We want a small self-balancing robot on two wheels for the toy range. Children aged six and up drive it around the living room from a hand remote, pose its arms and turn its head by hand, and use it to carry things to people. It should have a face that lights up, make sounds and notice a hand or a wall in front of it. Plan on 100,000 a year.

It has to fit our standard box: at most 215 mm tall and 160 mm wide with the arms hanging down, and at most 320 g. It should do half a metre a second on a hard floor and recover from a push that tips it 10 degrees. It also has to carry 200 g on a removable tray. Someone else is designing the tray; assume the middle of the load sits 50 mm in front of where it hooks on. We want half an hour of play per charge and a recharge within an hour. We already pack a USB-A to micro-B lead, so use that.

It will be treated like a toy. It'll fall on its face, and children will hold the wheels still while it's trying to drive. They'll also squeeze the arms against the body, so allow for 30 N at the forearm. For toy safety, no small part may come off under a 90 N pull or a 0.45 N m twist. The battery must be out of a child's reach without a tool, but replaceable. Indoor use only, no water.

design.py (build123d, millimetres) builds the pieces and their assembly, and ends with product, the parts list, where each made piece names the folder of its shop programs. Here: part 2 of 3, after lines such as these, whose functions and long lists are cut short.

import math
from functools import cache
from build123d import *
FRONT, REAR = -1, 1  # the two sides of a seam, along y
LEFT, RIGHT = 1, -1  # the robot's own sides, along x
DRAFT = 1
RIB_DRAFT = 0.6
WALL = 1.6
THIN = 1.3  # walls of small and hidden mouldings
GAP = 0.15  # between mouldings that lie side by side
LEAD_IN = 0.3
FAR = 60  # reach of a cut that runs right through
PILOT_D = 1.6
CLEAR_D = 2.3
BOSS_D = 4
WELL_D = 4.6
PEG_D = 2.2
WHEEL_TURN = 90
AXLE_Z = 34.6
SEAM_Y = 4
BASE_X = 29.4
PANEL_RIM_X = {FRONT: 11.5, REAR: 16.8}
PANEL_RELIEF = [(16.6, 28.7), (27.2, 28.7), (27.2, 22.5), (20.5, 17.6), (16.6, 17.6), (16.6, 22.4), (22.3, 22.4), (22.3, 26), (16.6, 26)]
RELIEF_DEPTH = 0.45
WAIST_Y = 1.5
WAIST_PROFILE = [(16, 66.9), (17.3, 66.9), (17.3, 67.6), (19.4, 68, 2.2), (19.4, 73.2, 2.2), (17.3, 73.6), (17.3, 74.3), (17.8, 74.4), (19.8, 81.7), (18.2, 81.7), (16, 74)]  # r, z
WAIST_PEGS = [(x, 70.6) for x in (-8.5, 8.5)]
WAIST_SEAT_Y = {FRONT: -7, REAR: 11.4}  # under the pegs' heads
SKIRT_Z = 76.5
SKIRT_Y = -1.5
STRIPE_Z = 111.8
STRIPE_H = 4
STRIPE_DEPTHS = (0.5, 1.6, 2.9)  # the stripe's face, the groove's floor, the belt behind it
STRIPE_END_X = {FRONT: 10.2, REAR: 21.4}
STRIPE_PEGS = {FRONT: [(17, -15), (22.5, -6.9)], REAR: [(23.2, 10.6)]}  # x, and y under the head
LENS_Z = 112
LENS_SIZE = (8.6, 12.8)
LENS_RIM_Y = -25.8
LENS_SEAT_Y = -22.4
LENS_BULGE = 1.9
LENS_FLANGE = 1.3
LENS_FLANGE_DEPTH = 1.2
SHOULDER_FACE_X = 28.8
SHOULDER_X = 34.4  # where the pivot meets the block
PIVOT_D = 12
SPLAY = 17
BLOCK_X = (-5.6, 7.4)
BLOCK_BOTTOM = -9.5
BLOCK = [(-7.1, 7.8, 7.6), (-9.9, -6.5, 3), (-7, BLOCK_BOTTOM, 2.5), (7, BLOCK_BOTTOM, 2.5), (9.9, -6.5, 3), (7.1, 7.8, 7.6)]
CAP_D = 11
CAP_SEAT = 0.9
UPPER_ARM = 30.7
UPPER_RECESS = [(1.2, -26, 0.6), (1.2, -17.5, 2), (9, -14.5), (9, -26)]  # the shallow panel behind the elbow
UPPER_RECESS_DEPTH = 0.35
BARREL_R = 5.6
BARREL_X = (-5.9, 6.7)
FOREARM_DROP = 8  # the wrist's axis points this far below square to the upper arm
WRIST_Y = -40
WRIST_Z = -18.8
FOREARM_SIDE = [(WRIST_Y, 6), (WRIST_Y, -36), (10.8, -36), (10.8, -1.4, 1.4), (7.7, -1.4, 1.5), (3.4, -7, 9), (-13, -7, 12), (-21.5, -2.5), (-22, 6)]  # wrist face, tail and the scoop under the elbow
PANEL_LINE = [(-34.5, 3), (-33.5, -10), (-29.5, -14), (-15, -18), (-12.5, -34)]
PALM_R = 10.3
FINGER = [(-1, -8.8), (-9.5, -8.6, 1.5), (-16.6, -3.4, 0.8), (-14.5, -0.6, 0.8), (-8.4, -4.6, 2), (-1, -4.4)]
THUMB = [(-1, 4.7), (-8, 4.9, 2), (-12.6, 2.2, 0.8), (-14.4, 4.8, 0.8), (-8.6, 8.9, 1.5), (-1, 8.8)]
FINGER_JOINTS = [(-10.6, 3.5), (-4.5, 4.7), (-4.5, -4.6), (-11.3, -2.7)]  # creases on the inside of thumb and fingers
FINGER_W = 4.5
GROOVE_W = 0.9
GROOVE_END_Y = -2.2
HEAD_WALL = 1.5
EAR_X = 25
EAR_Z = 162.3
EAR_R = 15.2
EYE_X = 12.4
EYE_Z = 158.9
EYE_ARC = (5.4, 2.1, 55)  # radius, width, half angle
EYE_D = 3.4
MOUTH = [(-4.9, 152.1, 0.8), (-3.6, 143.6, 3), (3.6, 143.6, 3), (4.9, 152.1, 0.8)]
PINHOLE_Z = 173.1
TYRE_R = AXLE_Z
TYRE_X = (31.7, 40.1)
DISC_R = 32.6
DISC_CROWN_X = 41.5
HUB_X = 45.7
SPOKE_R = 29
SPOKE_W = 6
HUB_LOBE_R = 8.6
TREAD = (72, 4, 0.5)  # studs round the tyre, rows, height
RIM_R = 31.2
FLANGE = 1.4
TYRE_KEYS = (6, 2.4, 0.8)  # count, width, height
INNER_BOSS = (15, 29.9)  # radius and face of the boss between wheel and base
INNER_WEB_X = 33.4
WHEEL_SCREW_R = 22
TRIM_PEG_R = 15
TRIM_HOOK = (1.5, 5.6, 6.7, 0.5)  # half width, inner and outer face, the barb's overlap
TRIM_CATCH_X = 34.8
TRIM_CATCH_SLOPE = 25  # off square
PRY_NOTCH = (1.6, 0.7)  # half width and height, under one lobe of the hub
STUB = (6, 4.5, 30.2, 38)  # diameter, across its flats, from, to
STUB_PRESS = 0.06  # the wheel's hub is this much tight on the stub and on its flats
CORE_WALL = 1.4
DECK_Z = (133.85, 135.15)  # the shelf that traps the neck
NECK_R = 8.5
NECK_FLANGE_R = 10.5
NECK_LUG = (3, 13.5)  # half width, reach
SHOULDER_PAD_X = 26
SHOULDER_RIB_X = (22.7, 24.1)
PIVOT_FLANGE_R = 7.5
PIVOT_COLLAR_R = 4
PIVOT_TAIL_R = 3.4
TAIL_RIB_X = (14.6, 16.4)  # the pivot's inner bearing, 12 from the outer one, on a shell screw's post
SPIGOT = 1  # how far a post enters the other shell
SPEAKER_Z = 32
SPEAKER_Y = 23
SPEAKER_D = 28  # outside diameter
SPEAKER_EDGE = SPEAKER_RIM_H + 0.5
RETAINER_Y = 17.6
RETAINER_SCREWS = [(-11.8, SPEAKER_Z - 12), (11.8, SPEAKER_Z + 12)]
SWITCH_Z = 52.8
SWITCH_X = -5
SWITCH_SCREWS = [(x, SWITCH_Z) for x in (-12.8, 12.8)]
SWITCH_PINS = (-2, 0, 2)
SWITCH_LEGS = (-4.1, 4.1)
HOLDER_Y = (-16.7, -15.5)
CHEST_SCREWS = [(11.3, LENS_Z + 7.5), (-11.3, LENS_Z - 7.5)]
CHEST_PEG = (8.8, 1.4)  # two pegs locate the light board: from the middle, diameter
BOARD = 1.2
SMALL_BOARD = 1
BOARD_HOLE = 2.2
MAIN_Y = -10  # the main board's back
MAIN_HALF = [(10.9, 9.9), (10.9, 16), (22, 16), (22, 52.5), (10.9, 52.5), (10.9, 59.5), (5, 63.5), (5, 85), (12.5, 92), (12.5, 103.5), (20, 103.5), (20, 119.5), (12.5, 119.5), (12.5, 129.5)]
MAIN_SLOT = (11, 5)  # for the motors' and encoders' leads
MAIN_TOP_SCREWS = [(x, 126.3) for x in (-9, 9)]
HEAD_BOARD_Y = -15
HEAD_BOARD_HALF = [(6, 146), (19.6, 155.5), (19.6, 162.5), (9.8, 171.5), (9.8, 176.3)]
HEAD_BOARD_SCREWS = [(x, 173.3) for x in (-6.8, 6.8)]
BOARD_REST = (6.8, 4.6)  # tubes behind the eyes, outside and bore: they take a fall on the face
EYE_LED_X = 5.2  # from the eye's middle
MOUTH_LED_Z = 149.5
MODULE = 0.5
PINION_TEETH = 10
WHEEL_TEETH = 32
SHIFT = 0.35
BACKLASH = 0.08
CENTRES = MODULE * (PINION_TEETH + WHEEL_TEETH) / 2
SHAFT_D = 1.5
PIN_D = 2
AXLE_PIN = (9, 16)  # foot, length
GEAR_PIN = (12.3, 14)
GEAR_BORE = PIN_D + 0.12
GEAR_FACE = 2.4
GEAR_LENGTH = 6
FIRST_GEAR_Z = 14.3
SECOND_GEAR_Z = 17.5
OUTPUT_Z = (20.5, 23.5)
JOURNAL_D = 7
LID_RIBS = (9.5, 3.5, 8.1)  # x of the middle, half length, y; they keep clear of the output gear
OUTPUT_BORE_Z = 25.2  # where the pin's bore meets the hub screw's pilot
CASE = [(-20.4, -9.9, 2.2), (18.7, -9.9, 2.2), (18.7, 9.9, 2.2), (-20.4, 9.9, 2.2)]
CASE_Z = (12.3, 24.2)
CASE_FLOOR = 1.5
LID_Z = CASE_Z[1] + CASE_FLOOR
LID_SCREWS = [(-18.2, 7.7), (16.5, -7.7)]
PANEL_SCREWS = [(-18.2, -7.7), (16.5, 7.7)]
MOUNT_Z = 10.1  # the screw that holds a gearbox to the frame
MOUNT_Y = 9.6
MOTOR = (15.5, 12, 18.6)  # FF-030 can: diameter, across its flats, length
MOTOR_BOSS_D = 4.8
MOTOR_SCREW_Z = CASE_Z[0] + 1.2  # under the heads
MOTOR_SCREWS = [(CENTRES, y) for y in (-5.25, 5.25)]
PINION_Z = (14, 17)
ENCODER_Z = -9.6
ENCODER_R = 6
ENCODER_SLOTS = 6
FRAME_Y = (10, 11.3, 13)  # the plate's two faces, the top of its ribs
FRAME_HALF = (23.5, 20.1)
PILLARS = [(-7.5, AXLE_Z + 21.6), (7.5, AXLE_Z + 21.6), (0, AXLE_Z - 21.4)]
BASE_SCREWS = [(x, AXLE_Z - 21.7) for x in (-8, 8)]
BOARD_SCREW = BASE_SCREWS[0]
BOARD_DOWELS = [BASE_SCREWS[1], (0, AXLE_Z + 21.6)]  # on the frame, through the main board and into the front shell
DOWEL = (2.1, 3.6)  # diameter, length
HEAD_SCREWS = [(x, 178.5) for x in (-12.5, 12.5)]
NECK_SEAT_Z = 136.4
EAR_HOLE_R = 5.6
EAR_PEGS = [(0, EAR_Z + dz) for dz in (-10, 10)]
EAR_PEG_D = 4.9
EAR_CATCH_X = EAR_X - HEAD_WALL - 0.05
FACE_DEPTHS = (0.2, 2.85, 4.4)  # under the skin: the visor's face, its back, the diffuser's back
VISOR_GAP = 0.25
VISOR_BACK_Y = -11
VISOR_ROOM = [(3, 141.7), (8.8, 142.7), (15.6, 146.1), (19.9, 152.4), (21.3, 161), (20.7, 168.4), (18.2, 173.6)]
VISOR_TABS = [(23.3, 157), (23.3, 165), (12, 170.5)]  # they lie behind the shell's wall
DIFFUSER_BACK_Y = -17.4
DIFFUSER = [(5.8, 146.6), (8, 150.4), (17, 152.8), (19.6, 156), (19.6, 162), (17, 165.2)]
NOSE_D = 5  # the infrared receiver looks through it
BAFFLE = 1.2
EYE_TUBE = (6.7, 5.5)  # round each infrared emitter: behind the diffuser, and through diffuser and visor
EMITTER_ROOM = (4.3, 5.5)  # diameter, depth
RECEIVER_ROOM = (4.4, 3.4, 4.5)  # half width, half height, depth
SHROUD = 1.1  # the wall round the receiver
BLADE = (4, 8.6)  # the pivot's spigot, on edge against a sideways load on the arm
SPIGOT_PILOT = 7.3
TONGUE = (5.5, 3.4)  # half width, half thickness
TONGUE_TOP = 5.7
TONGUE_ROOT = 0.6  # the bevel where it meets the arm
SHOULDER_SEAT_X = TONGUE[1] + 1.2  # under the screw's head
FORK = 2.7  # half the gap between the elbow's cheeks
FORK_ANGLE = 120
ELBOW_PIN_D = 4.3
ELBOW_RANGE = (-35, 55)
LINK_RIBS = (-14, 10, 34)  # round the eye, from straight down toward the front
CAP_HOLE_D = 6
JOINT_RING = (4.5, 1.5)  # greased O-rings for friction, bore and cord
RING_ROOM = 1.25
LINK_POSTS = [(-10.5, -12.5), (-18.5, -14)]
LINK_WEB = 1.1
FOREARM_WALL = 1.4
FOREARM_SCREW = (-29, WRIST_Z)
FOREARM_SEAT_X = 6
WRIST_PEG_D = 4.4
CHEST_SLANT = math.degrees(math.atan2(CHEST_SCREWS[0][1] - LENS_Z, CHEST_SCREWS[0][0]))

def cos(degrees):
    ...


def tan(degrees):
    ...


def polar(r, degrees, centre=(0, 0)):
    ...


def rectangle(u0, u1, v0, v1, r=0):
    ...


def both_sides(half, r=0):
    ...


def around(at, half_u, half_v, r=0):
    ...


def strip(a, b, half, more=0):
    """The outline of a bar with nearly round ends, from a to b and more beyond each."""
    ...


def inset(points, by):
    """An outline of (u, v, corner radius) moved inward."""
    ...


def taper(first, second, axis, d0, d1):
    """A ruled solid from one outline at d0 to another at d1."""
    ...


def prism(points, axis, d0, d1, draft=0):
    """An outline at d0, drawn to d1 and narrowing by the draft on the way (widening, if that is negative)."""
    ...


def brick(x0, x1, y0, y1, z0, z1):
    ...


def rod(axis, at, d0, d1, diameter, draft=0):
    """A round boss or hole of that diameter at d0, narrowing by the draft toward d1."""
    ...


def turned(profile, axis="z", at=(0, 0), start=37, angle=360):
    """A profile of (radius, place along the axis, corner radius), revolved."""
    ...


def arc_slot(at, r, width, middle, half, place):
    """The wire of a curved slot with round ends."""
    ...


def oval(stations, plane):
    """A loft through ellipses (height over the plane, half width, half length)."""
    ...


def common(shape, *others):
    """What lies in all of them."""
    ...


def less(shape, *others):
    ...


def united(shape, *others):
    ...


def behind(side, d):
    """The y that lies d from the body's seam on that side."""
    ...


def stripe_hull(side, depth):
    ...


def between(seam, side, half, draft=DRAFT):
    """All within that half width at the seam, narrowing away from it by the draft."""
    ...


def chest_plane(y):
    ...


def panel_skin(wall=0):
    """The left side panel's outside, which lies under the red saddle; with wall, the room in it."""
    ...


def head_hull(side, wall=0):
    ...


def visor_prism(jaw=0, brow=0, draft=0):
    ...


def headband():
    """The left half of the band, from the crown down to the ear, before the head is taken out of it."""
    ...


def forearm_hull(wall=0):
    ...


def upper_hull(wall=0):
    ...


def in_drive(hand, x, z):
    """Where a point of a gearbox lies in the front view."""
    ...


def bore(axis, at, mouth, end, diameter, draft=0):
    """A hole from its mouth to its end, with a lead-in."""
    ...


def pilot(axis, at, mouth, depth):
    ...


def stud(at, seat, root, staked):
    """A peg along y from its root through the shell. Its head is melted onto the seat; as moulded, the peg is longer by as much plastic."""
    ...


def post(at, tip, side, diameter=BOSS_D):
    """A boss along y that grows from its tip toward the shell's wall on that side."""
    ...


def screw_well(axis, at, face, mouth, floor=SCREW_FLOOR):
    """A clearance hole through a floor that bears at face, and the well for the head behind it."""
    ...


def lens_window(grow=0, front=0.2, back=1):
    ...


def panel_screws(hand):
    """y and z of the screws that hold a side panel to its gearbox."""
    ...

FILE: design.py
def panel_rim(less_wall=0):
    """All inboard of the left panel's rim, which steps out behind the seam to clear the speaker."""
    front, rear = (PANEL_RIM_X[side] + less_wall for side in (FRONT, REAR))
    return prism([(0, -FAR), (front, -FAR), (front, SEAM_Y), (rear, SEAM_Y + 3), (rear, FAR), (0, FAR)], "z", -10, 80)


def make_side_panel(hand):
    relief = less(prism([(*p, 0.6) for p in PANEL_RELIEF], "y", -10, -30), panel_skin(RELIEF_DEPTH))
    dimples = [rod("x", at, LID_Z, BASE_X, WELL_D + 2.2, -DRAFT) for at in panel_screws(hand)]
    with BuildPart() as panel:
        add(panel_skin())
        add(less(panel_skin(CORE_WALL), *dimples), mode=Mode.SUBTRACT)
        add([panel_rim(), relief], mode=Mode.SUBTRACT)
        add(rod("x", (0, AXLE_Z), LID_Z, BASE_X + 1, JOURNAL_D + 3.4), mode=Mode.SUBTRACT)
        add([screw_well("x", at, LID_Z, BASE_X + 1) for at in panel_screws(hand)], mode=Mode.SUBTRACT)
        if hand == RIGHT:
            mirror(about=Plane.YZ, mode=Mode.REPLACE)
    return panel.part


def under_skirt(side):
    """What the torso's skirt takes from the top of the waist."""
    front = [(SKIRT_Y - GAP, 90), (SKIRT_Y - GAP, SKIRT_Z - 0.35), (WAIST_Y + 1, SKIRT_Z - 0.15), (WAIST_Y + 1, 90)]
    return prism(front if side == FRONT else [(0, 90), (0, SKIRT_Z - 0.15), (30, SKIRT_Z - 0.7), (30, 90)], "x", -FAR, FAR)


def make_waist(side, staked=True):
    with BuildPart() as waist:
        add(turned(WAIST_PROFILE, "z", (0, WAIST_Y), 90 - 90 * side, 180))
        add(under_skirt(side), mode=Mode.SUBTRACT)
        add([stud(at, WAIST_SEAT_Y[side], WAIST_Y + side * 14.8, staked) for at in WAIST_PEGS])
    return waist.part


def make_stripe(side, staked=True):
    """The left stripe; turned over, it is the right one."""
    face, floor, _ = STRIPE_DEPTHS
    y0, y1 = sorted((behind(side, GAP), behind(side, FAR)))
    outer = stripe_hull(side, face)
    pegs = [common(stud((x, STRIPE_Z), seat, seat + side * 9, staked), stripe_hull(side, face + 0.5)) for x, seat in STRIPE_PEGS[side]]
    with BuildPart() as stripe:
        add(common(outer, brick(STRIPE_END_X[side] + GAP, FAR, y0, y1, STRIPE_Z - STRIPE_H / 2 + GAP, STRIPE_Z + STRIPE_H / 2 - GAP)))
        add(stripe_hull(side, floor - 0.05), mode=Mode.SUBTRACT)
        add(pegs)
    return stripe.part


def lens_dome(wall=0):
    a, b = LENS_SIZE
    across, along = ((v * v + LENS_BULGE**2) / (2 * LENS_BULGE) for v in (a, b))
    rise = along * (1 / cos(19) - 1)
    profile = [(0, LENS_Z - 16), (across - wall + rise - 16 * tan(19), LENS_Z - 16), (across - wall + rise, LENS_Z, along), (across - wall + rise - 16 * tan(19), LENS_Z + 16), (0, LENS_Z + 16)]
    return turned(profile, "z", (0, LENS_RIM_Y - LENS_BULGE + across), 90)


def lens_room(less_wall=0):
    return common(lens_window(-THIN - 0.1 + less_wall, 2.5, 2), lens_dome(THIN - less_wall))


def make_chest_lens():
    a, b = (v + LENS_FLANGE for v in LENS_SIZE)
    with BuildPart() as lens:
        add(common(lens_window(-0.1, 2.5), lens_dome()))
        with BuildSketch(chest_plane(LENS_SEAT_Y)):
            Ellipse(a, b)
        extrude(amount=-LENS_FLANGE_DEPTH)
        add(lens_room(), mode=Mode.SUBTRACT)
    return lens.part


def chest_pegs():
    return [polar(way * CHEST_PEG[0], CHEST_SLANT, (0, LENS_Z)) for way in (1, -1)]


def make_light_holder():
    a, b = LENS_SIZE
    depth = HOLDER_Y[1] - LENS_SEAT_Y - LENS_FLANGE_DEPTH
    with BuildPart() as holder:
        add(oval([(0, a + 1.35, b + 1.35), (depth, a + 1.2, b + 1.2)], chest_plane(HOLDER_Y[1])))
        add(prism(strip(*CHEST_SCREWS, 3.2, 3.2), "y", *HOLDER_Y))
        add([rod("y", at, HOLDER_Y[0], HOLDER_Y[0] - SPIGOT, BOSS_D + 2, DRAFT) for at in CHEST_SCREWS])  # collars round the shell's posts
        add([rod("y", at, HOLDER_Y[1], HOLDER_Y[1] + SMALL_BOARD + 0.4, CHEST_PEG[1], DRAFT) for at in chest_pegs()])
        add([rod("y", at, HOLDER_Y[0], HOLDER_Y[0] - 6, BOSS_D + 0.1, -2) for at in CHEST_SCREWS], mode=Mode.SUBTRACT)
        add(oval([(HOLDER_Y[1] - HOLDER_Y[0], a - 0.1, b - 0.1), (depth + 1, a + 0.1, b + 0.1)], chest_plane(HOLDER_Y[1])), mode=Mode.SUBTRACT)
        add(rod("y", (0, LENS_Z), HOLDER_Y[0] - 1, HOLDER_Y[1] + 1, 14), mode=Mode.SUBTRACT)
        add([rod("y", at, HOLDER_Y[0] - 1, HOLDER_Y[1] + 1, CLEAR_D) for at in CHEST_SCREWS], mode=Mode.SUBTRACT)
    return holder.part


def make_speaker_retainer():
    r, back, rim = SPEAKER_D / 2 - 0.1, RETAINER_Y - THIN, SPEAKER_Y - SPEAKER_EDGE
    with BuildPart() as retainer:
        add(turned([(0, back), (r + 0.1, back), (r, rim), (r - 1.2, rim), (r - 1.3, RETAINER_Y), (0, RETAINER_Y)], "y", (0, SPEAKER_Z)))
        add(prism(strip(*RETAINER_SCREWS, 2.6, 2.6), "y", back, RETAINER_Y))
        add([rod("y", at, back - 1, RETAINER_Y + 1, CLEAR_D) for at in RETAINER_SCREWS], mode=Mode.SUBTRACT)
        add([prism(around((0, SPEAKER_Z + dz), half, 1.2, 1), "y", back - 1, RETAINER_Y + 1) for dz, half in ((-5, 7), (0, 9), (8.8, 6.5))], mode=Mode.SUBTRACT)
    return retainer.part


# Drive


def toothed(teeth, shift):
    """The face of a 20 degree spur gear, with a tooth on +x."""
    pitch = MODULE * teeth / 2
    base, root, tip = pitch * cos(20), pitch + MODULE * (shift - 1.25), pitch + MODULE * (min(shift, 0.2) + 1)
    involute = lambda r: math.degrees(math.tan(a := math.acos(min(base / r, 1))) - a)
    half = lambda r: math.degrees((MODULE * (math.pi / 2 + 2 * shift * tan(20)) - BACKLASH / 2) / (2 * pitch)) + involute(pitch) - involute(r)
    start = max(base, root)
    radii = [start + (tip - start) * k / 3 for k in range(4)]
    edges = []
    for k in range(teeth):
        at = lambda r, way, k=k: Vector(*polar(r, 360 * k / teeth + way * half(r)))
        for way in (-1, 1):
            edges += [Edge.make_spline([at(r, way) for r in radii]), Edge.make_line(at(root, way), at(start, way))]
        edges += [Edge.make_line(at(tip, -1), at(tip, 1)), Edge.make_line(at(root, 1), at(root, -1, k + 1))]
    return Face(Wire(edges))


def meshing(turn, teeth, toward, mate_teeth):
    """The turn of the gear that meshes with a given one and lies in the direction toward from that one."""
    return toward + 180 + 180 / mate_teeth - (turn - toward) * teeth / mate_teeth


def gear_turns():
    """Second gear, first gear and motor pinion, in mesh with the output as it stands."""
    second = meshing(-WHEEL_TURN, WHEEL_TEETH, 180, PINION_TEETH)
    first = meshing(second, WHEEL_TEETH, 0, PINION_TEETH)
    return second, first, meshing(first, WHEEL_TEETH, 0, PINION_TEETH)


def make_pinion():
    with BuildPart() as pinion:
        extrude(toothed(PINION_TEETH, SHIFT), PINION_Z[1] - PINION_Z[0], dir=(0, 0, 1))
        Hole(SHAFT_D / 2)
    return pinion.part


def make_compound_gear():
    with BuildPart() as gear:
        extrude(toothed(WHEEL_TEETH, -SHIFT), GEAR_FACE, dir=(0, 0, 1))
        extrude(toothed(PINION_TEETH, SHIFT), GEAR_LENGTH, dir=(0, 0, 1))
        add(turned([(3.6, GEAR_FACE + 1), (3.7, GEAR_FACE - 1), (5.8, GEAR_FACE - 1), (5.9, GEAR_FACE + 1)]), mode=Mode.SUBTRACT)  # cores the web
        add(bore("z", (0, 0), 0, GEAR_LENGTH + 1, GEAR_BORE), mode=Mode.SUBTRACT)
    return gear.part


def stub(grow, z0, z1):
    """The wheel's stub with its two flats, thinning toward its end."""
    d, flats = (v + 2 * grow for v in STUB[:2])
    return common(rod("z", (0, 0), z0, z1, d, RIB_DRAFT), prism(around((0, 0), d, flats / 2), "z", z0, z1, RIB_DRAFT))


def make_output_gear():
    z0, z1 = OUTPUT_Z
    with BuildPart() as gear:
        extrude(Pos(0, 0, z0) * toothed(WHEEL_TEETH, -SHIFT), z1 - z0, dir=(0, 0, 1))
        add(rod("z", (0, 0), z1, CASE_Z[1] - 0.2, JOURNAL_D + 1.6))  # thrust face
        add(rod("z", (0, 0), z1, STUB[2], JOURNAL_D, RIB_DRAFT))
        add(stub(0, *STUB[2:]))
        chamfer(gear.faces().sort_by(Axis.Z)[-1].edges(), LEAD_IN)
        add([bore("z", (0, 0), z0, OUTPUT_BORE_Z, GEAR_BORE), pilot("z", (0, 0), STUB[3], OUTPUT_BORE_Z - STUB[3])], mode=Mode.SUBTRACT)
    return gear.part


def motor_outline(grow, z0, z1, draft=0):
    d, flats = (v + 2 * grow for v in MOTOR[:2])
    return common(rod("z", (CENTRES, 0), z0, z1, d, draft), prism(around((CENTRES, 0), flats / 2, d), "z", z0, z1, draft))


def case_room(less_wall=0):
    return prism(inset(CASE, 1.2 - less_wall), "z", CASE_Z[1] + 1, CASE_Z[0] + CASE_FLOOR - less_wall, RIB_DRAFT)


def make_gear_case():
    z0, z1 = CASE_Z
    floor, corners = z0 + CASE_FLOOR, LID_SCREWS + PANEL_SCREWS
    bosses = [prism(around((x + math.copysign(1, x), y + math.copysign(1, y)), 2.9, 2.9, 1.9), "z", z1 + 1.5, z0, -RIB_DRAFT) for x, y in corners]
    seats = {0: FIRST_GEAR_Z - 0.2, -CENTRES: SECOND_GEAR_Z - 0.2}  # the faces that the gears run against
    bosses += [rod("z", (0, 0), seats[0], z0, 4.6), rod("z", (-CENTRES, 0), seats[-CENTRES], z0, 3.8, -RIB_DRAFT)]
    with BuildPart() as case:
        add(prism(CASE, "z", z1, z0, RIB_DRAFT))
        add(motor_outline(THIN + 0.1, z0, z0 - 6, RIB_DRAFT))
        add(prism(rectangle(-2.1, 3.6, -MOUNT_Y, 2.1, 1), "z", z0, MOUNT_Z - 2.2, RIB_DRAFT))
        add(rod("z", (-CENTRES, 0), z0, z0 - 1.1, 4.3, 10))  # closes the pin's hole
        add(motor_outline(0.08, z0, z0 - 7, -RIB_DRAFT), mode=Mode.SUBTRACT)
        add(less(case_room(), *bosses), mode=Mode.SUBTRACT)
        add(rod("z", (CENTRES, 0), z0 - 1, floor + 1, MOTOR_BOSS_D + 0.1), mode=Mode.SUBTRACT)
        add([rod("z", at, z0 - 1, floor + 1, 1.8) for at in MOTOR_SCREWS], mode=Mode.SUBTRACT)
        add([rod("z", at, MOTOR_SCREW_Z, floor + 1, 3.6) for at in MOTOR_SCREWS], mode=Mode.SUBTRACT)
        add([bore("z", (x, 0), seats[x], foot, PIN_D) for x, (foot, _) in zip(seats, (AXLE_PIN, GEAR_PIN))], mode=Mode.SUBTRACT)
        add([pilot("z", at, z1, -8) for at in corners], mode=Mode.SUBTRACT)
        add(pilot("y", (0, MOUNT_Z), -MOUNT_Y, 6), mode=Mode.SUBTRACT)
    return case.part


def make_gear_lid():
    z, pin_seat, pin_end = CASE_Z[1], SECOND_GEAR_Z + GEAR_LENGTH + 0.2, sum(GEAR_PIN) + GAP
    with BuildPart() as lid:
        add(prism(CASE, "z", z, LID_Z, 2))
        add(rod("z", (0, 0), LID_Z, BASE_X, JOURNAL_D + 3, DRAFT))
        add(rod("z", (-CENTRES, 0), pin_seat, pin_end + 1.1, 4.2))
        add([prism(around((u * LID_RIBS[0], v * LID_RIBS[2]), LID_RIBS[1], 0.5), "z", z + 0.5, z - 0.55) for u in (-1, 1) for v in (-1, 1)])  # locate it in the case
        add(prism(around((CASE[1][0] - 1.8, 0), 0.5, 4), "z", z + 0.5, z - 1))
        add(bore("z", (0, 0), z, BASE_X + 1, JOURNAL_D + 0.21, RIB_DRAFT), mode=Mode.SUBTRACT)
        add(bore("z", (-CENTRES, 0), pin_seat, pin_end, PIN_D + 0.06), mode=Mode.SUBTRACT)
        add([rod("z", at, z - 1, LID_Z + 1, CLEAR_D) for at in LID_SCREWS + PANEL_SCREWS], mode=Mode.SUBTRACT)
    return lid.part


def make_encoder_disc():
    with BuildPart() as disc:
        Cylinder(ENCODER_R, 1)
        Cylinder(1.8, 2, align=(Align.CENTER, Align.CENTER, Align.MIN))
        with PolarLocations(ENCODER_R - 0.8, ENCODER_SLOTS, 30):
            Box(3.4, 2.4, 2, mode=Mode.SUBTRACT)
        Hole(SHAFT_D / 2)
    return disc.part


def dowel(at):
    r, tip = DOWEL[0] / 2, MAIN_Y - DOWEL[1]
    return turned([(0, MAIN_Y), (r + 0.02, MAIN_Y), (r - 0.02, tip + LEAD_IN), (r - LEAD_IN, tip), (0, tip)], "y", at)


def make_drive_frame():
    front, back, top = FRAME_Y
    half_x, half_z = FRAME_HALF
    plate = around((0, AXLE_Z), half_x, half_z, 2)
    with BuildPart() as frame:
        add(prism(plate, "y", front, back))
        add(less(prism(plate, "y", back, top, 2), prism(inset(plate, 1.2), "y", back, top + 1, -2)))
        add([prism(around((x, AXLE_Z), 0.55, half_z - 0.6), "y", back, top, 2) for x in (-13.4, 13.4)])
        add([prism(around((0, AXLE_Z + dz), half_x - 0.6, 0.55), "y", back, top, 2) for dz in (-4.3, 4.3)])
        add([rod("y", at, top, MAIN_Y, WELL_D + 2.6, RIB_DRAFT) for at in PILLARS])
        add([rod("y", at, top, MAIN_Y, BOSS_D + 0.4, RIB_DRAFT) for at in (BOARD_SCREW, *BOARD_DOWELS)])
        add([dowel(at) for at in BOARD_DOWELS])
        add([prism(around((0, z), 8, 2.4), "y", front, back) for z in (BASE_SCREWS[0][1] + 0.8, PILLARS[0][1] - 0.8)])
        for hand in (LEFT, RIGHT):
            add(rod("y", in_drive(hand, 0, MOUNT_Z), back, MOUNT_Y, BOSS_D + 0.2))
            add(rod("y", in_drive(hand, CENTRES, 0), top, MOTOR[0] / 2 + 0.4, BOSS_D + 0.1, RIB_DRAFT))
            add(prism(around(in_drive(hand, CASE[1][0] + 0.7, 18), 4, 0.6), "y", back, front - 3, 1))  # cradle
            add(prism(around(in_drive(hand, -16, CASE_Z[0] - 0.7), 0.6, 1.2), "y", back, front - 3, 1))
            add(rod("y", in_drive(hand, 0, MOUNT_Z), 0, top + 1, CLEAR_D), mode=Mode.SUBTRACT)
            add(pilot("y", in_drive(hand, CENTRES, 0), top, -top), mode=Mode.SUBTRACT)
            add(prism(around(in_drive(hand, CENTRES, ENCODER_Z), 2.55, 2.75), "y", front - 1, top + 1), mode=Mode.SUBTRACT)
            add(prism(around(in_drive(hand, CENTRES + 0.6, 7.4), 3.8, 4.4, 1), "y", front - 1, top + 1), mode=Mode.SUBTRACT)
            add([prism(around(in_drive(hand, x, 18.1), 2.8, 4.8, 1), "y", front - 1, top + 1) for x in (-11.5, 11.5)], mode=Mode.SUBTRACT)
        add(prism(around((0, AXLE_Z), 6.5, 3.2, 1), "y", front - 1, top + 1), mode=Mode.SUBTRACT)
        add([screw_well("y", at, MAIN_Y, top + 1) for at in PILLARS], mode=Mode.SUBTRACT)
        add(pilot("y", BOARD_SCREW, MAIN_Y, 6.5), mode=Mode.SUBTRACT)
        add([pilot("y", at, top, -8) for at in BASE_SCREWS], mode=Mode.SUBTRACT)
    return frame.part


# Wheels


def dome_x(r):
    """The wheel disc's outer face at that radius."""
    return DISC_CROWN_X - (DISC_CROWN_X - TYRE_X[1]) * max(r - HUB_LOBE_R - 0.5, 0) / (DISC_R - HUB_LOBE_R - 0.5)


def dome(lift=0):
    """All under that face."""
    return turned([(0, 20), (FAR, 20), (FAR, dome_x(SPOKE_R + 1) + lift), *((r, dome_x(r) + lift) for r in (SPOKE_R + 1, HUB_LOBE_R + 0.5, 0))])


def spoke_places(r, start=0):
    return [polar(r, start + 120 * k) for k in range(3)]


def tyre_keys(grow=0):
    count, width, high = TYRE_KEYS
    key = prism(rectangle(RIM_R - 1, RIM_R + high + grow, -width / 2 - grow, width / 2 + grow), "z", TYRE_X[1] - FLANGE, TYRE_X[0] + FLANGE, RIB_DRAFT)
    return [Rot(0, 0, 360 * k / count) * key for k in range(count)]


def hook_windows(grow=0, top=HUB_X):
    """The trim's hooks pass through them and catch under their walls."""
    half, inside, outside, _ = TRIM_HOOK
    windows = [rectangle(-half - 0.3, half + 0.3, *sorted((way * (inside - 0.7), way * (outside + 0.1)))) for way in (1, -1)]
    return [prism(inset(window, -grow), "z", TRIM_CATCH_X, top, -RIB_DRAFT) for window in windows]


def make_wheel_disc():
    inner, outer = TYRE_X
    flat, rim, web = HUB_LOBE_R + 0.5, RIM_R - FLANGE, INNER_WEB_X + THIN
    profile = [(0, STUB[2]), (4.6, STUB[2]), (4.75, DISC_CROWN_X - WALL), (flat, DISC_CROWN_X - WALL), (rim, dome_x(rim) - WALL), (rim + 0.1, inner + FLANGE), (RIM_R - 0.08, inner + FLANGE), (RIM_R, outer - FLANGE), (DISC_R, outer - FLANGE), (DISC_R, outer, 0.4), (flat, DISC_CROWN_X), (0, DISC_CROWN_X)]
    with BuildPart() as disc:
        add(turned(profile))
        add(tyre_keys())
        for k in range(6):
            add(Rot(0, 0, 30 + 60 * k) * prism(rectangle(4, rim + 0.6, -0.55, 0.55), "z", dome_x(rim) - 0.8, web + 1.2, RIB_DRAFT))
            add(Rot(0, 0, 30 + 60 * k) * prism([(4, dome_x(rim) - 0.8), (rim, dome_x(rim) - 0.8), (flat, DISC_CROWN_X - 0.8), (4, DISC_CROWN_X - 0.8)], "y", -0.55, 0.55))
        add([rod("z", at, web, dome_x(WHEEL_SCREW_R) - 0.8, BOSS_D, -DRAFT) for at in spoke_places(WHEEL_SCREW_R, 60)])
        add([rod("z", at, STUB[3] - 0.5, dome_x(TRIM_PEG_R) - 0.8, PEG_D + 2.2) for at in spoke_places(TRIM_PEG_R)])
        add(hook_windows(1.1, DISC_CROWN_X - 0.8))
        add(hook_windows(), mode=Mode.SUBTRACT)
        add(stub(-STUB_PRESS / 2, *STUB[2:]), mode=Mode.SUBTRACT)
        chamfer(disc.faces().sort_by(Axis.Z)[0].inner_wires()[0].edges(), LEAD_IN)
        add(screw_well("z", (0, 0), STUB[3], HUB_X), mode=Mode.SUBTRACT)
        add([pilot("z", at, web, 5.2) for at in spoke_places(WHEEL_SCREW_R, 60)], mode=Mode.SUBTRACT)
        add([rod("z", at, web, HUB_X, PEG_D + GAP) for at in spoke_places(TRIM_PEG_R)], mode=Mode.SUBTRACT)
    return disc.part


def make_inner_disc():
    (boss, face), inner, web = INNER_BOSS, TYRE_X[0], INNER_WEB_X
    rim = RIM_R - FLANGE - 0.05
    profile = [(4.8, face), (boss - 0.2, face, 0.5), (boss, inner), (DISC_R, inner, 0.4), (DISC_R, inner + FLANGE), (rim, inner + FLANGE), (rim - 0.1, web + THIN), (rim - THIN, web + THIN), (rim - THIN - 0.1, inner + FLANGE), (boss - THIN, inner + FLANGE), (boss - THIN - 0.2, face + THIN), (4.8, face + THIN)]
    with BuildPart() as disc:
        add(turned(profile))
        add([rod("z", at, web + THIN, inner + 0.5, WELL_D + 2, -DRAFT) for at in spoke_places(WHEEL_SCREW_R, 60)])
        add([screw_well("z", at, web + THIN, face, THIN) for at in spoke_places(WHEEL_SCREW_R, 60)], mode=Mode.SUBTRACT)
    return disc.part


def tread_studs():
    count, rows, high = TREAD
    middle, r = sum(TYRE_X) / 2, TYRE_R - high
    diamond = lambda a, b: [(-a, 0), (0, -b), (a, 0), (0, b)]
    stud = taper(diamond(1.3, 1.15), diamond(0.7, 0.6), "x", r - 0.15, TYRE_R)
    return [Pos(0, 0, middle + 1.6 * (row - (rows - 1) / 2)) * Rot(0, 0, 360 * (k + row % 2 / 2) / count) * stud for row in range(rows) for k in range(count)]


def make_tyre():
    (inner, outer), bead, r = TYRE_X, RIM_R - 0.04, TYRE_R - TREAD[2]
    profile = [(bead - 0.08, inner + FLANGE), (DISC_R + 0.05, inner + FLANGE), (DISC_R + 0.05, inner), (r, inner, 0.55), (r, outer, 0.55), (DISC_R + 0.05, outer), (DISC_R + 0.05, outer - FLANGE), (bead, outer - FLANGE)]
    with BuildPart() as tyre:
        add(turned(profile, start=1.2))
        add(tyre_keys(0.05), mode=Mode.SUBTRACT)
        add(tread_studs())
    return tyre.part


def hub_star():
    """Three lobes between the spokes."""
    return [(*polar(r, 120 * k + turn), corner) for k in range(3) for r, turn, corner in ((5.6, 0, 3.5), (HUB_LOBE_R + 0.4, 39, 1.6), (HUB_LOBE_R + 0.4, 81, 1.6))]


def hub_skin():
    return prism(hub_star(), "z", DISC_CROWN_X - 0.5, HUB_X - 0.3, 8)


def hub_room(less_wall=0):
    return prism(inset(hub_star(), THIN - less_wall), "z", DISC_CROWN_X - 0.5, HUB_X - 0.3 - THIN + less_wall, 8)


def trim_hook(way):
    """A leg under the hub, with a steep catch. Prised at its notch, the trim lets go and bares the wheel's screw."""
    half, inside, outside, overlap = TRIM_HOOK
    z, crest = TRIM_CATCH_X, outside + 0.1 + overlap
    leg = taper(rectangle(-half, half, inside, outside), rectangle(-half - 0.1, half + 0.1, inside - 0.25, outside), "z", z, HUB_X - 1)
    barb = prism([(inside, z), (outside, z), (crest, z - (crest - outside) * tan(TRIM_CATCH_SLOPE)), (crest, z - 0.7), (outside - 0.2, z - 2), (inside + 0.05, z - 2)], "x", -half, half)
    hook = united(leg, barb) if way > 0 else united(leg, barb).mirror(Plane.XZ)
    return common(hook, united(hub_skin(), dome(0.1)))


def pry_notch(grow=0):
    half, high = (v + grow for v in PRY_NOTCH)
    return brick(-HUB_LOBE_R - 1, -5, -half, half, DISC_CROWN_X - 1, DISC_CROWN_X + high)


def make_hub_trim():
    bar = rectangle(4.2, SPOKE_R, -SPOKE_W / 2, SPOKE_W / 2)
    bar[1:3] = [(*p[:2], SPOKE_W / 2 - 0.15) for p in bar[1:3]]
    spoke = common(prism(bar, "z", TYRE_X[1], HUB_X - 1, 7), prism([(0, 39), (30, 39), (30, 41.3), (0, 43.9)], "y", -5, 5))
    with BuildPart() as trim:
        add(hub_skin())
        add(rod("z", (0, 0), HUB_X - 0.5, HUB_X, 8.6, 40))
        add([Rot(0, 0, 120 * k) * spoke for k in range(3)])
        add([hub_room(), dome(), pry_notch()], mode=Mode.SUBTRACT)
        add([rod("z", at, STUB[3], dome_x(TRIM_PEG_R) + 0.5, PEG_D) for at in spoke_places(TRIM_PEG_R)])
        add([trim_hook(way) for way in (1, -1)])
    return trim.part


# Head


def head_room(side, less_wall=0):
    wall = HEAD_WALL - less_wall
    return united(common(head_hull(side, wall), between(0, side, EAR_X - wall, RIB_DRAFT)), rod("z", (0, 0), DECK_Z[0] - 4, NECK_SEAT_Z + 5, 2 * (NECK_R - wall)))


def neck():
    top = DECK_Z[0] - 0.22
    return turned([(0, top - 1.6), (NECK_FLANGE_R, top - 1.3), (NECK_FLANGE_R, top - 0.06), (NECK_R, top), (NECK_R, NECK_SEAT_Z - 0.04), (NECK_FLANGE_R + 0.5, NECK_SEAT_Z + 0.04), (NECK_FLANGE_R + 1.5, NECK_SEAT_Z + 3.5), (0, NECK_SEAT_Z + 3.5)], start=0)


def ear_holes(grow=0):
    return [rod("x", (0, EAR_Z), -FAR, FAR, 2 * (EAR_HOLE_R + grow)), *(rod("x", at, -FAR, FAR, EAR_PEG_D + GAP + 2 * grow) for at in EAR_PEGS)]


def eyes():
    return [(hand * EYE_X, EYE_Z) for hand in (LEFT, RIGHT)]


def head_board_rests():
    """In line with the baffle's tubes, so that a blow on the visor only squeezes the board between them."""
    (outside, inside), tip = BOARD_REST, HEAD_BOARD_Y + SMALL_BOARD + 0.04
    beyond = less(brick(-18, 18, 5, FAR, EYE_Z - 5, EYE_Z + 5), head_hull(REAR, HEAD_WALL / 2))
    return [less(post(at, tip, REAR, outside), beyond, rod("y", at, tip - 1, 30, inside, RIB_DRAFT)) for at in eyes()]


def make_head_shell(side):
    boss_end = HEAD_BOARD_Y - BAFFLE
    with BuildPart() as shell:
        add(common(head_hull(side), between(0, side, EAR_X, RIB_DRAFT)))
        add(neck())
        if side == FRONT:
            add(common(head_hull(FRONT, -0.7), visor_prism(1, 2.3)))  # bead and brow round the face
            add(prism(around((0, DECK_Z[0] - 0.9), NECK_LUG[0], 0.55), "y", -NECK_LUG[1], -NECK_R, -RIB_DRAFT))
            bosses = [post(at, 2, FRONT, BOSS_D - 0.1) for at in HEAD_SCREWS] + [post(at, boss_end, FRONT) for at in HEAD_BOARD_SCREWS]
        else:
            bosses = [post(at, -2, REAR, WELL_D + 2.1) for at in HEAD_SCREWS]
        add(less(head_room(side), *bosses), mode=Mode.SUBTRACT)
        add(brick(-FAR, FAR, *sorted((0, -side * FAR)), 0, 200), mode=Mode.SUBTRACT)
        add(ear_holes(), mode=Mode.SUBTRACT)
        if side == FRONT:
            add([rod("y", at, -1, SPIGOT, BOSS_D - 0.3) for at in HEAD_SCREWS])
            add([visor_prism(VISOR_GAP, VISOR_GAP, -RIB_DRAFT), rod("y", (0, PINHOLE_Z), -20, -34, 1.2)], mode=Mode.SUBTRACT)
            add([pilot("y", at, SPIGOT, -9) for at in HEAD_SCREWS] + [pilot("y", at, boss_end, -6.5) for at in HEAD_BOARD_SCREWS], mode=Mode.SUBTRACT)
        else:
            add(head_board_rests())
            add([rod("y", at, -1, SPIGOT, BOSS_D - 0.1) for at in HEAD_SCREWS], mode=Mode.SUBTRACT)
            add([screw_well("y", at, SPIGOT, 30) for at in HEAD_SCREWS], mode=Mode.SUBTRACT)
    return shell.part

def face_marks(grow):
    """The eyes' arcs and the mouth, thinning toward the front."""
    r, width, half = EYE_ARC
    ends = ((-14, grow + 0.1), (-33, grow - 0.1))
    arcs = [Solid.make_loft([arc_slot((hand * EYE_X, EYE_Z), r, width + 2 * g, middle, half, lambda u, v: Vector(u, y, v)) for y, g in ends], ruled=True) for hand in (LEFT, RIGHT) for middle in (0, 180)]
    return [*arcs, taper(*(inset(MOUTH, -g) for _, g in ends), "y", *(y for y, _ in ends))]


def eye_holes(grow=0):
    """The noses of the baffle's tubes; grown, the holes for them in diffuser and visor."""
    return [rod("y", at, -18, -33, EYE_TUBE[1] + 2 * grow, RIB_DRAFT) for at in eyes()]


def visor_room(less_wall=0):
    return common(head_hull(FRONT, FACE_DEPTHS[1] - less_wall), prism(inset(both_sides(VISOR_ROOM, 2), -less_wall), "y", VISOR_BACK_Y + 1, -33, RIB_DRAFT))


def make_visor():
    face = FACE_DEPTHS[0]
    tabs = prism(both_sides(VISOR_TABS), "y", VISOR_BACK_Y + 1, -33, RIB_DRAFT)
    with BuildPart() as visor:
        add(common(head_hull(FRONT, face), visor_prism(0.13, 0.13, -RIB_DRAFT)))
        add(common(head_hull(FRONT, HEAD_WALL + 0.04), tabs))
        add(brick(-FAR, FAR, VISOR_BACK_Y, FAR, 0, 200), mode=Mode.SUBTRACT)
        add(visor_room(), mode=Mode.SUBTRACT)
        add(face_marks(0.08) + eye_holes(0.08), mode=Mode.SUBTRACT)
    return visor.part


def mouth_room(less_wall=0):
    return common(head_hull(FRONT, FACE_DEPTHS[0] + 1.5 - less_wall), taper(inset(MOUTH, THIN - less_wall), inset(MOUTH, THIN + 0.2 - less_wall), "y", -14, -33))


def make_diffuser():
    face, front, back = FACE_DEPTHS
    plate = prism(both_sides(DIFFUSER, 1), "y", -12, -33, RIB_DRAFT)
    with BuildPart() as diffuser:
        add(common(head_hull(FRONT, front + 0.04), plate))
        add([common(head_hull(FRONT, face), mark) for mark in face_marks(0)])
        add(head_hull(FRONT, back), mode=Mode.SUBTRACT)
        add(brick(-FAR, FAR, DIFFUSER_BACK_Y, FAR, 0, 200), mode=Mode.SUBTRACT)
        add(mouth_room(), mode=Mode.SUBTRACT)
        add([*eye_holes(0.08), rod("y", (0, EYE_Z), -14, -33, NOSE_D + 2 * (SHROUD + GAP))], mode=Mode.SUBTRACT)
    return diffuser.part


def face_leds():
    return [(hand * EYE_X + dx, EYE_Z) for hand in (RIGHT, LEFT) for dx in (-EYE_LED_X, EYE_LED_X)] + [(0, MOUTH_LED_Z)]


def infrared_rooms(grow=0):
    """Behind the baffle's noses: the receiver's room and the two emitters'."""
    back, (half_x, half_z, depth) = HEAD_BOARD_Y, RECEIVER_ROOM
    receiver = prism(around((0, EYE_Z), half_x + grow, half_z + grow, 0.5), "y", back + 1, back - depth - grow, RIB_DRAFT)
    return [receiver, *(rod("y", at, back + 1, back - EMITTER_ROOM[1] - grow, EMITTER_ROOM[0] + 0.1 + 2 * grow, RIB_DRAFT) for at in eyes())]


def make_baffle():
    """Opaque tubes lead each emitter's light out through diffuser and visor; the receiver has a hood that passes the diffuser."""
    back, front = HEAD_BOARD_Y, HEAD_BOARD_Y - BAFFLE
    half_x, half_z, depth = (v + SHROUD for v in RECEIVER_ROOM)
    with BuildPart() as baffle:
        add(prism(both_sides(HEAD_BOARD_HALF, 1), "y", back, front))
        add([common(rod("y", at, back, -30, EYE_TUBE[0], RIB_DRAFT), head_hull(FRONT, FACE_DEPTHS[2] + 0.04)) for at in eyes()])
        add([common(nose, head_hull(FRONT, FACE_DEPTHS[0])) for nose in eye_holes()])
        add(prism(around((0, EYE_Z), half_x, half_z, 1.2), "y", back, back - depth, RIB_DRAFT))
        add(common(rod("y", (0, EYE_Z), back - depth, -33, NOSE_D + 2 * SHROUD, RIB_DRAFT), head_hull(FRONT, FACE_DEPTHS[1] + 0.3)))
        add(infrared_rooms(), mode=Mode.SUBTRACT)
        add([rod("y", at, -30, back, EYE_D + 0.05, RIB_DRAFT) for at in eyes()] + [rod("y", (0, EYE_Z), -28, back, NOSE_D, RIB_DRAFT)], mode=Mode.SUBTRACT)
        add([prism(around(at, 1.3, 2.2), "y", back + 1, front - 1) for at in face_leds()[1:3] + face_leds()[4:]], mode=Mode.SUBTRACT)
        add([prism(around((hand * (EYE_X + EYE_LED_X + 1), EYE_Z), 2.3, 2.2), "y", back + 1, front - 1) for hand in (LEFT, RIGHT)], mode=Mode.SUBTRACT)
        add([rod("y", at, back + 1, front - 1, CLEAR_D) for at in HEAD_BOARD_SCREWS], mode=Mode.SUBTRACT)
    return baffle.part


def ear_room(less_wall=0):
    r = EAR_R - HEAD_WALL + less_wall
    return turned([(0, EAR_X - 1), (r, EAR_X - 1), (r - 0.2, 27.7 + less_wall), (9, 29.8 + less_wall), (0, 30.4 + less_wall)], "x", (0, EAR_Z))


def ear_windows(x0):
    return [Solid.extrude(Face(arc_slot((0, EAR_Z), 6.15, 2.2, middle, 42, lambda u, v: Vector(x0, u, v))), (10, 0, 0)) for middle in (90, 270)]


def ear_hooks():
    """Two legs whose barbs snap behind the head's wall; the mould reaches the barbs through the cup's windows."""
    catch, hooks = EAR_CATCH_X, []
    for way in (1, -1):
        z = lambda r: EAR_Z + way * r
        hooks.append(taper(rectangle(-1.9, 1.9, z(4), z(5.2)), rectangle(-2.05, 2.05, z(3.8), z(5)), "x", catch, 31))
        hooks.append(prism([(catch, z(4)), (catch, z(6.1)), (catch - 0.5, z(6.1)), (catch - 2, z(5)), (catch - 2, z(4.05))], "y", -1.9, 1.9))
    return hooks


def make_ear(hand):
    at, r = (0, EAR_Z), EAR_R
    rings = [(0, EAR_X + 0.05), (r, EAR_X + 0.05), (r - 0.2, 29, 1), (13.2, 29.3), (13, 30.2), (11.2, 30.6), (11, 31.3), (8.6, 31.6), (8.4, 32.2), (3.4, 32.3), (3.2, 31.7), (1.4, 31.7), (1.1, 33), (0, 33)]
    ribs = [prism(around(peg, 12, 0.55), "x", EAR_X + GAP, 33, -RIB_DRAFT) for peg in EAR_PEGS]  # they brace the pegs
    with BuildPart() as ear:
        add(less(headband(), head_hull(FRONT, -0.12), head_hull(REAR, -0.12)))
        add(turned(rings, "x", at))
        add(turned([(1.2, 29.5), (12.8, 29.5), (12.5, 31.8), (1.2, 32.9)], "x", at, -38, 76))  # the wedge that points back
        add(turned([(8, 29.5), (12.4, 29.5), (12.1, 31.2), (8, 32)], "x", at, 148, 64))
        add(less(ear_room(), *ribs), mode=Mode.SUBTRACT)
        add(ear_windows(EAR_X + 2), mode=Mode.SUBTRACT)
        add(ear_hooks())
        add([rod("x", peg, EAR_CATCH_X, 30.2, EAR_PEG_D - 0.04, -RIB_DRAFT) for peg in EAR_PEGS])
        add([rod("x", peg, EAR_CATCH_X - 1, 28.5, EAR_PEG_D / 2, DRAFT) for peg in EAR_PEGS], mode=Mode.SUBTRACT)
        if hand == RIGHT:
            mirror(about=Plane.YZ, mode=Mode.REPLACE)
    return ear.part


# Arms


def pivot_end():
    """From the arm's own frame to the pivot's."""
    return Pos(SHOULDER_X, 0, 0) * Rot(0, -SPLAY, 0) * Pos(-BLOCK_X[0], 0, 0)


def blade(grow, x0, x1):
    return prism(around((0, 0), BLADE[0] / 2 + grow, BLADE[1] / 2 + grow, 0.5), "x", x0, x1, RIB_DRAFT)


def shoulder_ring_x():
    return (SHOULDER_PAD_X + SHOULDER_FACE_X) / 2


def make_shoulder_pivot(drilled=True):
    r, groove, ring = PIVOT_D / 2, PIVOT_D / 2 + GAP - RING_ROOM, shoulder_ring_x()
    tail, collar, x0, x1 = TAIL_RIB_X[0] - 0.6, SHOULDER_RIB_X[0] - 0.6, SHOULDER_RIB_X[1] + 0.2, SHOULDER_PAD_X - 0.2
    profile = [(0, tail), (PIVOT_TAIL_R - 0.3, tail), (PIVOT_TAIL_R, tail + 0.3), (PIVOT_TAIL_R, collar - 0.6), (PIVOT_COLLAR_R, collar), (PIVOT_COLLAR_R, x0 - 0.04), (PIVOT_FLANGE_R, x0 + 0.08), (PIVOT_FLANGE_R, x1 - 0.06), (r, x1), (r, ring - 1), (groove, ring - 0.92), (groove, ring + 0.92), (r, ring + 1), (r, SHOULDER_X + 4), (0, SHOULDER_X + 4)]
    with BuildPart() as pivot:
        add(turned(profile, "x", start=90))
        add(pivot_end() * brick(BLOCK_X[0], 10, -10, 10, -10, 10), mode=Mode.SUBTRACT)
        add(pivot_end() * blade(0, BLOCK_X[0] - 0.5, TONGUE[1] - 0.2))
        add(rod("x", (0, 0), tail - 1, SHOULDER_X - 2.3, 4.6, RIB_DRAFT), mode=Mode.SUBTRACT)
        if drilled:
            end, tip = TONGUE[1] - 0.2, PILOT_D / 2 / tan(59)
            add(pivot_end() * turned([(0, end + 1), (PILOT_D / 2, end + 1), (PILOT_D / 2, end - SPIGOT_PILOT), (0, end - SPIGOT_PILOT - tip)], "x"), mode=Mode.SUBTRACT)
    return pivot.part


def block_room(outer, less_wall=0):
    way = 1 if outer else -1
    return prism(inset(BLOCK, FOREARM_WALL - less_wall), "x", -way, (BLOCK_X[1] - 2.2 if outer else BLOCK_X[0] + FOREARM_WALL) + way * less_wall, DRAFT)


def block_mouth(grow=0):
    """The opening for the upper arm's tongue, with its lead-in."""
    width, thick = (v + 0.1 + grow for v in TONGUE)
    half = [(thick, BLOCK_BOTTOM + 2.5), (thick, BLOCK_BOTTOM + TONGUE_ROOT), (thick + TONGUE_ROOT + 0.5, BLOCK_BOTTOM - 0.5)]
    return prism(both_sides(half), "y", -width, width)


def make_block_half(outer):
    way, face = (1, BLOCK_X[1]) if outer else (-1, BLOCK_X[0])
    with BuildPart() as half:
        add(prism(BLOCK, "x", 0, face, 1.5))
        fillet(half.faces().sort_by(Axis.X)[-1 if outer else 0].edges(), 1.2)
        add(less(block_room(outer), rod("x", (0, 0), way * TONGUE[1], face, 8.4 if outer else 11, -DRAFT)), mode=Mode.SUBTRACT)
        add(block_mouth(), mode=Mode.SUBTRACT)
        if outer:
            add([rod("x", (0, 0), face - CAP_SEAT, face + 1, CAP_D), rod("x", (0, 0), SHOULDER_SEAT_X, face, CAP_HOLE_D), rod("x", (0, 0), 0, face, CLEAR_D)], mode=Mode.SUBTRACT)
        else:
            add(blade(0.05, face - 0.5, 0), mode=Mode.SUBTRACT)
    return half.part


def make_shoulder_cap():
    """It lies flush over the shoulder's screw, solvent-cemented by its stem and its back (95 mm2) against a toy's 90 N pull test."""
    seat, r, stem = BLOCK_X[1] - CAP_SEAT, CAP_D / 2 - 0.1, CAP_HOLE_D / 2 - 0.03
    end = SHOULDER_SEAT_X + 0.2
    with BuildPart() as cap:
        add(turned([(0, seat), (2, seat), (2.03, end), (stem - LEAD_IN, end), (stem, end + LEAD_IN), (stem, seat), (r, seat), (r, BLOCK_X[1] + 0.05, 0.2), (0, BLOCK_X[1] + 0.2)], "x"))
    return cap.part


def upper_room(less_wall=0):
    wall = THIN - less_wall
    return common(upper_hull(wall), prism(rectangle(-10, 10, -UPPER_ARM + BARREL_R + 0.8 - less_wall, BLOCK_BOTTOM - GAP - wall - 0.9), "x", -2, 8, DRAFT))


def fan(r, low, high):
    """A sector about the elbow, between angles measured from straight down toward the front."""
    return [(0, 0), *(polar(r, 270 - low - (high - low) * k / 4) for k in range(5))]


def make_upper_arm_half(outer):
    """The halves are solvent-cemented along their seam, so that they bend as one section."""
    elbow, face = (0, -UPPER_ARM), BARREL_X[1] if outer else -BARREL_X[0]
    (width, thick), root = TONGUE, BLOCK_BOTTOM - GAP
    tongue = rectangle(-width, width, root - 1, TONGUE_TOP)
    tongue[2:] = [(*p[:2], 4.5) for p in tongue[2:]]
    recess = less(prism(UPPER_RECESS, "x", 1.5, 8), upper_hull(UPPER_RECESS_DEPTH))
    with BuildPart() as half:
        add(common(less(upper_hull(), recess), prism(rectangle(-10, 10, -UPPER_ARM + 1, root), "x", 0, 8, DRAFT)))
        add(turned([(0, 0), (BARREL_R, 0), (BARREL_R - 0.15, face, 0.9), (0, face)], "x", elbow, 270))
        add(prism(tongue, "x", 0, thick, RIB_DRAFT))
        add(prism([(thick - 1, root + TONGUE_ROOT + 1), (thick + TONGUE_ROOT + 0.2, root - 0.2), (thick - 1, root - 0.2)], "y", 0.5 - width, width - 0.5))
        add(upper_room(), mode=Mode.SUBTRACT)
        add([rod("x", elbow, -1, FORK, 2 * BARREL_R - 1), Pos(0, *elbow) * prism(fan(12, -FORK_ANGLE, FORK_ANGLE), "x", -1, FORK)], mode=Mode.SUBTRACT)
        add(blade(0.03, -1, thick + 1), mode=Mode.SUBTRACT)
        if outer:
            add(rod("x", elbow, FORK + 0.5, -FORK - 0.5, ELBOW_PIN_D, RIB_DRAFT))
            add(pilot("x", elbow, -FORK - 0.5, 7.4), mode=Mode.SUBTRACT)
        else:
            add([rod("x", elbow, 0, FORK + 0.5, ELBOW_PIN_D + 0.05), screw_well("x", elbow, FORK + 0.5, 8, 1.1)], mode=Mode.SUBTRACT)
            mirror(about=Plane.YZ, mode=Mode.REPLACE)
    return half.part


def make_elbow_link():
    eye, half = BARREL_R - 0.7, FORK - 0.1
    heel, toe = -FORK_ANGLE - ELBOW_RANGE[0] + FOREARM_DROP, FORK_ANGLE - ELBOW_RANGE[1] + FOREARM_DROP
    top = [(-5.9, -2.1), (-21.5, -5.6)]
    with BuildPart() as link:
        add(rod("x", (0, 0), 0, half, 2 * eye, DRAFT))
        add(turned([(3, 0), (BARREL_R + 0.8, 0), (BARREL_R + 0.75, half), (3, half)], "x", start=270 - toe, angle=toe - heel))  # its ends are the elbow's stops
        add(prism([(-3, -2), *top, (-21.5, -17.2, 2), (-9, -15.6, 2), (3.3, -9.8, 0.8), (2.6, -4)], "x", 0, LINK_WEB))
        add([Rot(-angle, 0, 0) * prism(rectangle(-0.85, 0.85, -9.5, -5.5), "x", 0, half - 0.05, DRAFT) for angle in LINK_RIBS])
        add(prism([*top, (-21.5, -7.2), (-5.3, -3.6)], "x", 0, 5.4, DRAFT))
        add([prism(around((y, -2.1 + 3.5 * (y + 5.9) / 15.6), 0.6, 0.7), "x", 0, 5.2, DRAFT) for y in (-10, -13.5)])  # ribs across its back
        add([rod("x", (0, 0), -1, 4, ELBOW_PIN_D + 0.2), rod("x", (0, 0), FORK - RING_ROOM, 4, JOINT_RING[0] + 2 * JOINT_RING[1] + 0.3)], mode=Mode.SUBTRACT)
        add([rod("x", at, -1, 4, PEG_D + 0.25) for at in LINK_POSTS], mode=Mode.SUBTRACT)
        mirror(about=Plane.YZ)
    return link.part


def forearm_room(less_wall=0):
    wall = FOREARM_WALL - less_wall
    return common(forearm_hull(wall), prism(rectangle(WRIST_Y + wall, FOREARM_SIDE[2][0] - wall - 0.6, -40, 10), "x", -2, 15, DRAFT))


def panel_groove():
    half = lambda w: [(y + way * w, z - way * w * (0 < k < len(PANEL_LINE) - 1) * -1) for way in (1, -1) for k, (y, z) in list(enumerate(PANEL_LINE))[::way]]
    return less(taper(half(0.15), half(0.4), "x", -1, 16), forearm_hull(0.35))


def make_forearm_half(hand, outer):
    ridge = common(forearm_hull(-0.45), prism(rectangle(WRIST_Y + 1.5, -20, -12, 5), "x", -0.5, 1.4))
    bosses = [rod("x", at, LINK_WEB, 16, BOSS_D - 0.1, -RIB_DRAFT) for at in LINK_POSTS]
    bosses += [prism(rectangle(y - 0.5, y + 0.5, -35, z), "x", LINK_WEB + 0.3, 16, -RIB_DRAFT) for y, z in LINK_POSTS]  # ribs take the elbow's torque
    bosses.append(rod("x", FOREARM_SCREW, -3 if outer else FOREARM_SEAT_X, 16, BOSS_D if outer else WELL_D + 2.2, -RIB_DRAFT))
    with BuildPart() as half:
        add(less(forearm_hull(), panel_groove()))
        add(ridge)
        add(prism(FOREARM_SIDE, "x", 0, 16, DRAFT), mode=Mode.INTERSECT)
        add(less(forearm_room(), *bosses), mode=Mode.SUBTRACT)
        add(rod("y", (0, WRIST_Z), WRIST_Y - 1, WRIST_Y + 3, WRIST_PEG_D + 0.25), mode=Mode.SUBTRACT)
        if outer:
            add(rod("x", FOREARM_SCREW, 1, -FOREARM_SEAT_X, BOSS_D, RIB_DRAFT))
            add([rod("x", at, LINK_WEB + 1, -LINK_WEB - 2.6, PEG_D + 0.07, RIB_DRAFT) for at in LINK_POSTS])
            add(pilot("x", FOREARM_SCREW, -FOREARM_SEAT_X, 9), mode=Mode.SUBTRACT)
        else:
            add([rod("x", at, 0, LINK_WEB + 6, PEG_D - 0.01, RIB_DRAFT) for at in LINK_POSTS], mode=Mode.SUBTRACT)
            add(screw_well("x", FOREARM_SCREW, FOREARM_SEAT_X, 16), mode=Mode.SUBTRACT)
        if (hand == LEFT) != outer:
            mirror(about=Plane.YZ, mode=Mode.REPLACE)
    return half.part


def finger_grooves():
    """Between the fingers, on their backs and tips."""
    inner = inset([(2, FINGER[0][1]), *FINGER[1:3], (-12.4, 2.2), (2, 2.2)], 1.3)
    return [less(prism(rectangle(-22, GROOVE_END_Y, -12, 1), "x", x - GROOVE_W / 2, x + GROOVE_W / 2), prism([p[:2] for p in inner], "x", -9, 9)) for x in (-FINGER_W / 2, FINGER_W / 2)]


def make_hand():
    flange = FOREARM_WALL + RING_ROOM
    palm = [(0, -1.9), (PALM_R - 0.5, -1.6), (PALM_R, -1.2), (PALM_R, -0.25), (WRIST_PEG_D / 2, -0.05), (WRIST_PEG_D / 2, flange - 0.03), (4, flange + 0.03), (4, flange + 1.2), (0, flange + 1.35)]
    side_finger = [(FINGER[0][0], FINGER[0][1] + 0.9), (FINGER[1][0] + 0.3, FINGER[1][1] + 0.8, 1.5), (FINGER[2][0] + 1, FINGER[2][1] + 0.1, 0.8), (FINGER[3][0] + 0.9, FINGER[3][1] - 0.6, 0.8), (FINGER[4][0], FINGER[4][1] - 0.1, 2), (FINGER[5][0], FINGER[5][1] - 0.1)]
    with BuildPart() as hand:
        add([prism(FINGER, "x", 0, FINGER_W / 2, 1.5), prism(side_finger, "x", 0, 1.5 * FINGER_W, 1.5), prism(THUMB, "x", 0, FINGER_W / 2, 5)])
        add([rod("x", (FINGER[1][0] + 0.8, FINGER[1][1] + 0.9), FINGER_W / 2, 8, 0.9), rod("x", (THUMB[4][0] + 0.6, THUMB[4][1]), -1, 8, 0.9)], mode=Mode.SUBTRACT)  # knuckles
        add([rod("x", at, -1, 8, 0.9) for at in FINGER_JOINTS], mode=Mode.SUBTRACT)
        mirror(about=Plane.YZ)
        add(finger_grooves(), mode=Mode.SUBTRACT)
        add(turned(palm, "y", start=90))
    return hand.part


# Boards, bare: each lies on z = 0 with its parts above


def board(points, thickness, holes, pins=()):
    with BuildPart() as laminate:
        add(prism(points, "z", 0, thickness))
        add([rod("z", at, -1, 3, BOARD_HOLE) for at in holes] + [rod("z", at, -1, 3, d) for at, d in pins], mode=Mode.SUBTRACT)
    return laminate.part


def facing(side, y):
    """A board that stands across the robot with its underside at y and its parts toward that side; its y is the robot's z."""
    return Plane((0, y, 0), x_dir=(-side, 0, 0), z_dir=(0, side, 0)).location


def main_outline():
    return both_sides(MAIN_HALF, 1)


def main_holes():
    return [*PILLARS, BOARD_SCREW, *BOARD_DOWELS, *MAIN_TOP_SCREWS]


def main_slot():
    return around((0, AXLE_Z), MAIN_SLOT[0] / 2, MAIN_SLOT[1] / 2, 1.5)


def make_main_board():
    with BuildPart() as main:
        add(board(main_outline(), BOARD, main_holes()))
        add(prism(main_slot(), "z", -1, 3), mode=Mode.SUBTRACT)
    return main.part


def make_head_board():
    return board(both_sides(HEAD_BOARD_HALF, 1), SMALL_BOARD, HEAD_BOARD_SCREWS)


def chest_outline():
    return strip(*CHEST_SCREWS, 4, 3.2)


def chest_peg_holes():
    return [(at, CHEST_PEG[1] + 0.1) for at in chest_pegs()]


def make_chest_board():
    return board(chest_outline(), SMALL_BOARD, CHEST_SCREWS, chest_peg_holes())


def switch_outline():
    return both_sides([(15.6, SWITCH_Z - 4.4), (15.6, SWITCH_Z + 4.4), (10, SWITCH_Z + 4.4), (8, SWITCH_Z + 6.5)], 1)


def switch_pins():
    return [((-SWITCH_X + x, SWITCH_Z), 0.9) for x in SWITCH_PINS] + [((-SWITCH_X + x, SWITCH_Z), 1.3) for x in SWITCH_LEGS]


def make_switch_board():
    return board(switch_outline(), BOARD, SWITCH_SCREWS, switch_pins())
